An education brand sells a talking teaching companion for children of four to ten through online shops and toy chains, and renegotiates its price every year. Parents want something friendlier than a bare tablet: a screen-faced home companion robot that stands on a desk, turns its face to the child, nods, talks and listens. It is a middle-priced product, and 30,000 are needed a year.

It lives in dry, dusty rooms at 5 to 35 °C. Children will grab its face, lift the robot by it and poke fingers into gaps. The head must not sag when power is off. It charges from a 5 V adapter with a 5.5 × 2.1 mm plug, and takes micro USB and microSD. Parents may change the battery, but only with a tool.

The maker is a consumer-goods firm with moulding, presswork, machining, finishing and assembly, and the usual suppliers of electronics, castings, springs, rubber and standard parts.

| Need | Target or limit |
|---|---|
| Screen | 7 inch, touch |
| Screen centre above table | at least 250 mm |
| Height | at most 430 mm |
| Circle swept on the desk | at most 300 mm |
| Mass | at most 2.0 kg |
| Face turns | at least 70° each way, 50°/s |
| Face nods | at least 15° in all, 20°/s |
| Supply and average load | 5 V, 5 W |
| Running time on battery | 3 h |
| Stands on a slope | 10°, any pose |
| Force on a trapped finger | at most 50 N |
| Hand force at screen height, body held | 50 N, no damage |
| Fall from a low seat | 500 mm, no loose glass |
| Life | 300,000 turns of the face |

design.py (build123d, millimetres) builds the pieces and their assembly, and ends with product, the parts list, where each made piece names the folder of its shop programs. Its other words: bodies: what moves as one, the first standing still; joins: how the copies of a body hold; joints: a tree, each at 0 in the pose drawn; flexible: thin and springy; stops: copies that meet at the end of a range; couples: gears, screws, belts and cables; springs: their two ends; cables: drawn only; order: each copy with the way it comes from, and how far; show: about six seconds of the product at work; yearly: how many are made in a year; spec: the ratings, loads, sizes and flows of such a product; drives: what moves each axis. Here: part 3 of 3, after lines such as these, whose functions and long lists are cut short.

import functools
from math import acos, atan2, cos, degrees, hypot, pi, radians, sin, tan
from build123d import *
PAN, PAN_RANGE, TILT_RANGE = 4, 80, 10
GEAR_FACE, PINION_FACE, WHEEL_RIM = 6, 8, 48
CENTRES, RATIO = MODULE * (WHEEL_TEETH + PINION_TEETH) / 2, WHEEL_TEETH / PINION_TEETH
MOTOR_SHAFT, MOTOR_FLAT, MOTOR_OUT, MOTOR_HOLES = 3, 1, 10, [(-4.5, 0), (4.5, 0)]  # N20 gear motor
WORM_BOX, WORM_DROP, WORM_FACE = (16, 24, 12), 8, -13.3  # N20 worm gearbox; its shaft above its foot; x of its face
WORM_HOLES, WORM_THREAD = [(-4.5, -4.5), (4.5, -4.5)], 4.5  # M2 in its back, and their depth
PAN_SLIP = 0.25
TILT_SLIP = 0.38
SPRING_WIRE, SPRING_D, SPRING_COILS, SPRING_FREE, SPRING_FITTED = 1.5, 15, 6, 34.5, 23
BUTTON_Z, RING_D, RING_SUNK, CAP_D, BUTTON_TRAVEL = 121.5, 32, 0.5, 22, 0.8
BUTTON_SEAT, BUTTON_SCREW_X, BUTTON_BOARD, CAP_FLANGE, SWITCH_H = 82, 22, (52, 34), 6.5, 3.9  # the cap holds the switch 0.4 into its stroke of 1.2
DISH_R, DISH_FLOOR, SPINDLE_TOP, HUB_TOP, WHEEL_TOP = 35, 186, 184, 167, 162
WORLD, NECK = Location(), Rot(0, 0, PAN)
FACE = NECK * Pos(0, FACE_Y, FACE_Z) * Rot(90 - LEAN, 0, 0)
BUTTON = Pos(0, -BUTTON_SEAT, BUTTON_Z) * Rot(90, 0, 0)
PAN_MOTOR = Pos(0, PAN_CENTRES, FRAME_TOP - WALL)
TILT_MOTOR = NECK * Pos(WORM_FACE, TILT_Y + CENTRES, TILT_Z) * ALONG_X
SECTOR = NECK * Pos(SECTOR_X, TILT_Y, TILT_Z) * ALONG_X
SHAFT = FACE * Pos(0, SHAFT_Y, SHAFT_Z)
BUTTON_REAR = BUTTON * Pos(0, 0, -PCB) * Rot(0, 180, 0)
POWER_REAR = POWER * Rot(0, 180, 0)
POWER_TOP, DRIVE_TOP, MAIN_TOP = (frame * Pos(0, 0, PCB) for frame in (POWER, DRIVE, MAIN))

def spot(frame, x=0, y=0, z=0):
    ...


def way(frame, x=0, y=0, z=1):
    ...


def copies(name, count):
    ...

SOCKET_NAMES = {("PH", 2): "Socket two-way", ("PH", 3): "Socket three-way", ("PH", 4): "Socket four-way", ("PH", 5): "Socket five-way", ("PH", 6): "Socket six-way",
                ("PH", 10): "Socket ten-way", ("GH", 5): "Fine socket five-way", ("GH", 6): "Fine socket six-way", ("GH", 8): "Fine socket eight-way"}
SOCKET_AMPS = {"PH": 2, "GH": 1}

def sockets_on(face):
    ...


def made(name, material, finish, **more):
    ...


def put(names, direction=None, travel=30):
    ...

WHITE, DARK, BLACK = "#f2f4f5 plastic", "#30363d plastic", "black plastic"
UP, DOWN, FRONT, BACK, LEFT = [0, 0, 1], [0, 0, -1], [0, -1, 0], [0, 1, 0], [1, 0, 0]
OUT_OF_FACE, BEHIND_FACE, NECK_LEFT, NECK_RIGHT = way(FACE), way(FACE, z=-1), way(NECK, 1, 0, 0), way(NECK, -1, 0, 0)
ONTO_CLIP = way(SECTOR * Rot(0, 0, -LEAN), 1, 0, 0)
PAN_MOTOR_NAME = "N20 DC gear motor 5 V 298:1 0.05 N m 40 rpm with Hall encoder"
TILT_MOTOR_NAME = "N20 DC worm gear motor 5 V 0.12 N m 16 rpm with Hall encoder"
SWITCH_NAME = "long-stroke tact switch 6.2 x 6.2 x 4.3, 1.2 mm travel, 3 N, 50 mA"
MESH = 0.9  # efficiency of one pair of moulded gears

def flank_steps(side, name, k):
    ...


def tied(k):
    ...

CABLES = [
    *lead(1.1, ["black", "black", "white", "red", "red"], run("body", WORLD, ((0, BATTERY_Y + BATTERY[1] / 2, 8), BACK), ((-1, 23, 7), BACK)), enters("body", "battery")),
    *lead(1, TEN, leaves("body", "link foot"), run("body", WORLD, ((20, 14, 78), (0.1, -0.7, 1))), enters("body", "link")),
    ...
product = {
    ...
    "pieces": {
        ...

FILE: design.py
        **made("Right insert", "ABS", DARK), **made("Left insert", "ABS", DARK), **made("Right arm", "ABS", WHITE), **made("Left arm", "ABS", WHITE),
        **made("Speaker box", "ABS", BLACK), **made("Speaker gasket", "foam", "black rubber"),
        "Cover glass": {"bought": "toughened one-glass capacitive touch panel 1.1 mm, cut to outline, 3.3 V, with its controller on a 6-pin ribbon", "material": "glass", "finish": "clear", "grams": 67},
        "Display": {"bought": "7 inch LCD panel 1024 x 600, 50-pin RGB, 3.3 V 2 W with backlight", "finish": "#4d6278 plastic", "grams": 125},
        "Camera": {"bought": "2 megapixel camera module 3.3 V, 22-pin MIPI ribbon", "finish": "#9aa0a4 plastic", "grams": 1},
        "Processor module": {"bought": "Raspberry Pi Compute Module 3+ with 1 GB and 16 GB flash, 5 V 2 W, in a 200-pin SODIMM socket", "finish": "green plastic", "grams": 13},
        "Microphone": {"bought": "electret microphone capsule 4 x 3, 2 V", "finish": "aluminium", "grams": 0.2},
        "Antenna": {"bought": "self-adhesive 2.4 GHz flexible antenna 36 x 6", "finish": BLACK, "grams": 0.1},
        "Touch foil": {"bought": "self-adhesive copper touch foil 50 x 20 with ground guard", "material": "copper", "finish": "copper", "grams": 0.5},
        "Speaker": {"bought": "loudspeaker 40 mm 4 ohm 3 W", "finish": "blackened steel", "grams": 30},
        "Battery": {"bought": "lithium-ion pack 2 x 18650 3.7 V 5200 mAh with protection board and NTC thermistor 10k B3950", "finish": "#2a62b8 plastic", "grams": 98},
        "Pan motor": {"bought": PAN_MOTOR_NAME, "finish": "zinc steel", "grams": 12,
                      "threads": [{"male": False, "d": 1.6, "pitch": 0.35, "from": [x, y, 0], "to": [x, y, -2.6]} for x, y in MOTOR_HOLES]},
        "Pan motor shaft": {"bought": PAN_MOTOR_NAME, "material": "steel", "finish": "steel", "grams": 1},
        "Tilt motor": {"bought": TILT_MOTOR_NAME, "finish": "zinc steel", "grams": 20,
                       "threads": [{"male": False, "d": 2, "pitch": 0.4, "from": [x, y, -WORM_BOX[2]], "to": [x, y, WORM_THREAD - WORM_BOX[2]]} for x, y in WORM_HOLES]},
        "Tilt motor shaft": {"bought": TILT_MOTOR_NAME, "material": "steel", "finish": "steel", "grams": 1},
        "Home switch": {"bought": "unipolar Hall switch 3.3 V, 15 mT, on a three-wire lead", "finish": BLACK, "grams": 0.2},
        "Power switch": {"bought": SWITCH_NAME, "finish": BLACK, "grams": 0.2},
        "Power switch plunger": {"bought": SWITCH_NAME, "finish": BLACK, "grams": 0.1},
        **{name: {"bought": f"JST {series} {ways}-way socket with keyed plug, {SOCKET_AMPS[series]} A", "finish": "#f0ead8 plastic"} for (series, ways), name in SOCKET_NAMES.items()},
        "Magnet": {"bought": "MAGNET 4x2"},
        "Clutch clip": {"bought": "DIN6799 8"},
        "Thrust washer": {"bought": "ISO7089 M10"},
        "Wave washer": {"bought": "wave spring washer 29 x 34 x 0.35, 3 waves, 3 free, 35 N at 1.5", "material": "spring steel", "finish": "blackened steel", "flexible": True},
        "Cable tie": {"bought": "nylon cable tie 2.5 x 100", "material": "PA6", "finish": BLACK, "flexible": True},
        **{f"Pan bearing {ring} ring": {"bought": "BEARING 6805"} for ring in ("inner", "outer")},
        **{f"Tilt bearing {ring} ring": {"bought": "BEARING 688"} for ring in ("inner", "outer")},
        **{f"{name} screw": {"bought": "TAPPING 2.9x9.5"} for name in ("Base", "Deck", "Cover", "Face", "Head", "Arm", "Flank", "Body")},
        **{f"{name} screw": {"bought": "TAPPING 2.2x6.5"} for name in ("Power board", "Drive board", "Main board", "Speaker", "Door")},
        "Button screw": {"bought": "TAPPING 2.2x9.5"},
        "Wheel screw": {"bought": "TAPPING 2.2x13"},
        "Shaft screw": {"bought": "TAPPING 2.9x13"},
        "Motor screw": {"bought": "ISO7045 M1.6x4"},  # with a locking patch
        "Tilt motor screw": {"bought": "ISO7045 M2x6"},  # with a locking patch
    },
    "bodies": {
        "body": ["Base plate-1"],
        "neck": ["Neck housing-1", "Neck ring-1", "Neck cover-1", *copies("Cover screw", 4), "Pan hub-1", "Pan wheel-1", "Wave washer-1", "Clutch plate-1", "Magnet-1", *copies("Wheel screw", 3),
                 *copies("Pan bearing inner ring", 2), *copies("Tilt bearing outer ring", 2), "Tilt motor-1", *copies("Tilt motor screw", 2), "Home switch-2", "Cable tie-2"],
        "head": ["Carrier-1", "Tilt shaft-1", "Tilt sector-1", "Magnet-2", "Clutch cam-1", "Clutch spring-1", "Thrust washer-1", *copies("Clutch clip", 2), "Cable tie-3",
                 *copies("Tilt bearing inner ring", 2), *copies("Shaft screw", 2), "Face rim-1", "Face tape-1",
                 "Cover glass-1", "Display-1", "Display cushion-1", "Head front shell-1", *copies("Face screw", 6), "Camera-1", *copies("Microphone", 2),
                 *copies("Microphone boot", 2), "Antenna-1", "Touch foil-1", "Main board-1", "Shield can-1", *copies("Main board screw", 4), "Head rear shell-1", *copies("Head screw", 4),
                 "Processor module-1", *sockets_on(MAIN_TOP)],
        "pan pinion": ["Pan motor shaft-1", "Pinion-1"],
        "tilt pinion": ["Tilt motor shaft-1", "Pinion-2"],
        "button": ["Button cap-1", "Power switch plunger-1"],
    },
    "joins": [
        *[[pad, "Base plate-1", "glue"] for pad in copies("Foot pad", 8)], ["Battery pad-1", "Base plate-1", "glue"],
        ["Pinion-1", "Pan motor shaft-1", "press"], ["Pinion-2", "Tilt motor shaft-1", "press"], ["Clutch cam-1", "Tilt shaft-1", "press"],
        *[[clip, "Tilt shaft-1", "snap"] for clip in copies("Clutch clip", 2)],
        *[[tie, post, "tie"] for tie, post in zip(copies("Cable tie", 3), ("Base plate-1", "Neck cover-1", "Carrier-1"))],
        ["Magnet-1", "Clutch plate-1", "glue"], ["Magnet-2", "Tilt sector-1", "glue"],
        ["Home switch-1", "Body frame-1", "glue"], ["Home switch-2", "Neck cover-1", "glue"],
        *[[ring, "Shoulder deck-1", "press"] for ring in copies("Pan bearing outer ring", 2)],
        *[[ring, "Neck housing-1", "press"] for ring in copies("Pan bearing inner ring", 2)],
        *[[ring, "Tilt shaft-1", "press"] for ring in copies("Tilt bearing inner ring", 2)],
        ["Face tape-1", "Face rim-1", "glue"], ["Cover glass-1", "Face tape-1", "glue"], ["Display cushion-1", "Carrier-1", "glue"],
        ["Microphone-1", "Microphone boot-1", "press"], ["Microphone-2", "Microphone boot-2", "press"],
        ["Microphone boot-1", "Carrier-1", "press"], ["Microphone boot-2", "Head rear shell-1", "press"], ["Camera-1", "Carrier-1", "glue"],
        ["Antenna-1", "Head front shell-1", "glue"], ["Touch foil-1", "Head front shell-1", "glue"], ["Shield can-1", "Main board-1", "solder"],
        ["Processor module-1", "Main board-1", "solder"],
        ["Power switch-1", "Button board-1", "solder"], ["Neck ring-1", "Neck housing-1", "press"], ["Port plug-1", "Body rear shell-1", "press"],
        *[[socket, f"{board} board-1", "solder"] for board, face in (("Power", POWER_TOP), ("Power", POWER_REAR), ("Drive", DRIVE_TOP), ("Main", MAIN_TOP), ("Button", BUTTON_REAR))
          for socket in sockets_on(face)],
    ],
    # The ranges are the controller's; the hard stops lie beyond them, at PAN_STOP and TILT_STOP, and are not listed
    "joints": [
        {"name": "pan", "type": "hinge", "on": "body", "moves": "neck", "at": [0, 0, SPINDLE_TOP], "axis": UP, "range": [-PAN_RANGE - PAN, PAN_RANGE - PAN]},
        {"name": "tilt", "type": "hinge", "on": "neck", "moves": "head", "at": spot(SHAFT), "axis": NECK_LEFT, "range": [-TILT_RANGE, TILT_RANGE]},
        {"name": "pan motor", "type": "hinge", "on": "body", "moves": "pan pinion", "at": spot(PAN_MOTOR), "axis": UP},
        {"name": "tilt motor", "type": "hinge", "on": "neck", "moves": "tilt pinion", "at": spot(TILT_MOTOR), "axis": NECK_LEFT},
        {"name": "button", "type": "slide", "on": "body", "moves": "button", "at": spot(BUTTON, z=CAP_FLANGE), "axis": BACK, "range": [0, BUTTON_TRAVEL]},
    ],
    "stops": [{"joint": "button", "at": 0, "between": ["Button cap-1", "Button ring-1"]},
              {"joint": "button", "at": BUTTON_TRAVEL, "between": ["Power switch plunger-1", "Power switch-1"]}],
    "couples": [{"follows": "pan motor", "drive": "pan", "ratio": -RATIO, "between": ["Pinion-1", "Pan wheel-1"]},
                {"follows": "tilt motor", "drive": "tilt", "ratio": -RATIO, "between": ["Pinion-2", "Tilt sector-1"]}],
    "drives": [{"joint": "pan", "by": ["Pan motor-1", "Pan motor shaft-1"], "rated": round(0.05 * RATIO * MESH, 2), "peak": PAN_SLIP, "speed": 40 * 6 / RATIO},
               {"joint": "tilt", "by": ["Tilt motor-1", "Tilt motor shaft-1"], "rated": min(0.12 * RATIO * MESH, TILT_SLIP), "peak": TILT_SLIP, "speed": 16 * 6 / RATIO}],  # peak: the clutches slip
    "springs": [{"copy": "Clutch spring-1", "from": ["head", spot(SECTOR, z=GEAR_FACE)], "to": ["head", spot(SECTOR, z=GEAR_FACE + SPRING_FITTED)]}],
    "cables": CABLES,
    "order": [
        {"group": "tilt motor", "steps": [put(["Tilt motor-1", "Tilt motor shaft-1"]), put("Pinion-2", NECK_LEFT)]},
        {"group": "sector", "steps": [put("Tilt sector-1"), put("Magnet-2", NECK_RIGHT)]},
        {"group": "tilt drive", "steps": [
            put("Tilt shaft-1"), put("Clutch cam-1", NECK_RIGHT, 45), put("Clutch clip-1", ONTO_CLIP), put("@sector", NECK_LEFT, 70), put("Clutch spring-1", NECK_LEFT, 60),
            put("Thrust washer-1", NECK_LEFT, 40), put("Clutch clip-2", ONTO_CLIP),
            put(["Tilt bearing inner ring-1", "Tilt bearing outer ring-1"], NECK_RIGHT), put(["Tilt bearing inner ring-2", "Tilt bearing outer ring-2"], NECK_LEFT),
            put("@tilt motor", way(NECK, 0, 1, 0))]},
        {"group": "neck cover", "steps": [put("Neck cover-1"), put("Home switch-2", DOWN)]},
        {"group": "carrier", "steps": [
            put("Carrier-1"), put("Display cushion-1", OUT_OF_FACE), put("Camera-1", OUT_OF_FACE), put("Microphone-1", OUT_OF_FACE), put("Microphone boot-1", OUT_OF_FACE)]},
        {"group": "main board", "steps": [put("Main board-1"), put(["Processor module-1", "Shield can-1", *sockets_on(MAIN_TOP)], BEHIND_FACE)]},
        {"group": "power board", "steps": [put("Power board-1"), put(sockets_on(POWER_TOP), UP), put(sockets_on(POWER_REAR), DOWN)]},
        {"group": "drive board", "steps": [put("Drive board-1"), put(sockets_on(DRIVE_TOP), DOWN)]},
        {"group": "face", "steps": [
            put("Face rim-1"), put("Face tape-1", OUT_OF_FACE), put("Cover glass-1", OUT_OF_FACE), put("Display-1", BEHIND_FACE), put("Head front shell-1", BEHIND_FACE),
            put("Antenna-1", BEHIND_FACE, 60), put("Touch foil-1", BEHIND_FACE, 40), put("@carrier", BEHIND_FACE, 60), put(copies("Face screw", 6), BEHIND_FACE, 50),
            put("@main board", BEHIND_FACE, 60), put(copies("Main board screw", 4), BEHIND_FACE, 50)]},
        {"group": "back of head", "steps": [put("Head rear shell-1"), put("Microphone boot-2", OUT_OF_FACE, 110), put("Microphone-2", OUT_OF_FACE, 110)]},
        {"group": "neck", "steps": [put("Neck housing-1"), put("Neck ring-1", DOWN)]},
        {"group": "pan clutch", "steps": [put("Pan hub-1"), put("Pan wheel-1", DOWN), put("Wave washer-1", DOWN), put("Clutch plate-1", DOWN), put("Magnet-1", DOWN)]},
        {"group": "frame", "steps": [
            put("Body frame-1"), put(["Pan motor-1", "Pan motor shaft-1"], DOWN, 150), put(copies("Motor screw", 2), UP), put("Pinion-1", UP), put("Home switch-1", UP)]},
        {"group": "base", "steps": [put("Base plate-1"), put("Battery pad-1", DOWN), put("@power board", UP), put(copies("Power board screw", 4), UP)]},
        flank_steps(-1, "Right", 1), flank_steps(1, "Left", 2),
        {"group": "button board", "steps": [put("Button board-1"), put(["Power switch-1", "Power switch plunger-1"], FRONT), put(sockets_on(BUTTON_REAR), BACK)]},
        {"group": "chest", "steps": [
            put("Body front shell-1"), put("Button ring-1", BACK, 110), put("Button cap-1", BACK, 110), put("@button board", BACK, 110), put(copies("Button screw", 2), BACK, 110),
            put("@Right flank", BACK, 60), put("@Left flank", BACK, 60), put(copies("Flank screw", 4), BACK, 100)]},
        put("Shoulder deck-1"),
        put(["Pan bearing inner ring-1", "Pan bearing outer ring-1"], UP), put(["Pan bearing inner ring-2", "Pan bearing outer ring-2"], DOWN),
        put("@neck", UP, 40), put("@pan clutch", DOWN), put(copies("Wheel screw", 3), DOWN),
        put("@frame", DOWN), put(copies("Deck screw", 4), DOWN, 170), put("@drive board", DOWN, 140), put(copies("Drive board screw", 2), DOWN, 140),
        put("@base", DOWN, 40), put(copies("Base screw", 4), DOWN), put(copies("Foot pad", 8), DOWN),
        # The ready-made leads now drop plug first, one by one, down the open spindle, and are plugged in through the frame's arches.
        tied(1), put("@tilt drive", UP), put(copies("Tilt motor screw", 2), NECK_RIGHT), put("@neck cover", UP, 50), put(copies("Cover screw", 4), UP), tied(2),
        put("@face", OUT_OF_FACE, 60), put(copies("Shaft screw", 2), BEHIND_FACE, 60), tied(3),
        {"put": ["@back of head"], "path": [way(FACE, z=-4), way(NECK, 0, 100, 0)]}, put(copies("Head screw", 4), BEHIND_FACE, 100),
        put("@chest", FRONT, 140), put("Body rear shell-1", BACK, 120), put(copies("Body screw", 4), BACK, 110), put("Port plug-1", BACK),
        put("Battery-1", DOWN), put("Battery door-1", DOWN), put(copies("Door screw", 2), DOWN),
    ],
    "show": [{"move": {"button": BUTTON_TRAVEL}, "seconds": 0.3}, {"move": {"button": 0}, "light": True, "seconds": 0.3},
             {"move": {"pan": -60, "tilt": -TILT_RANGE}, "seconds": 1.2}, {"move": {"tilt": TILT_RANGE}, "seconds": 0.9},
             {"move": {"pan": 55, "tilt": -TILT_RANGE}, "seconds": 2}, {"move": {"tilt": TILT_RANGE}, "seconds": 0.9}, {"move": {"pan": 0, "tilt": 0}, "seconds": 1}],
    "spec": {"grams": 1700, "size": [238, None, 383], "volts": 5, "watts": 5, "run_hours": 3},
}
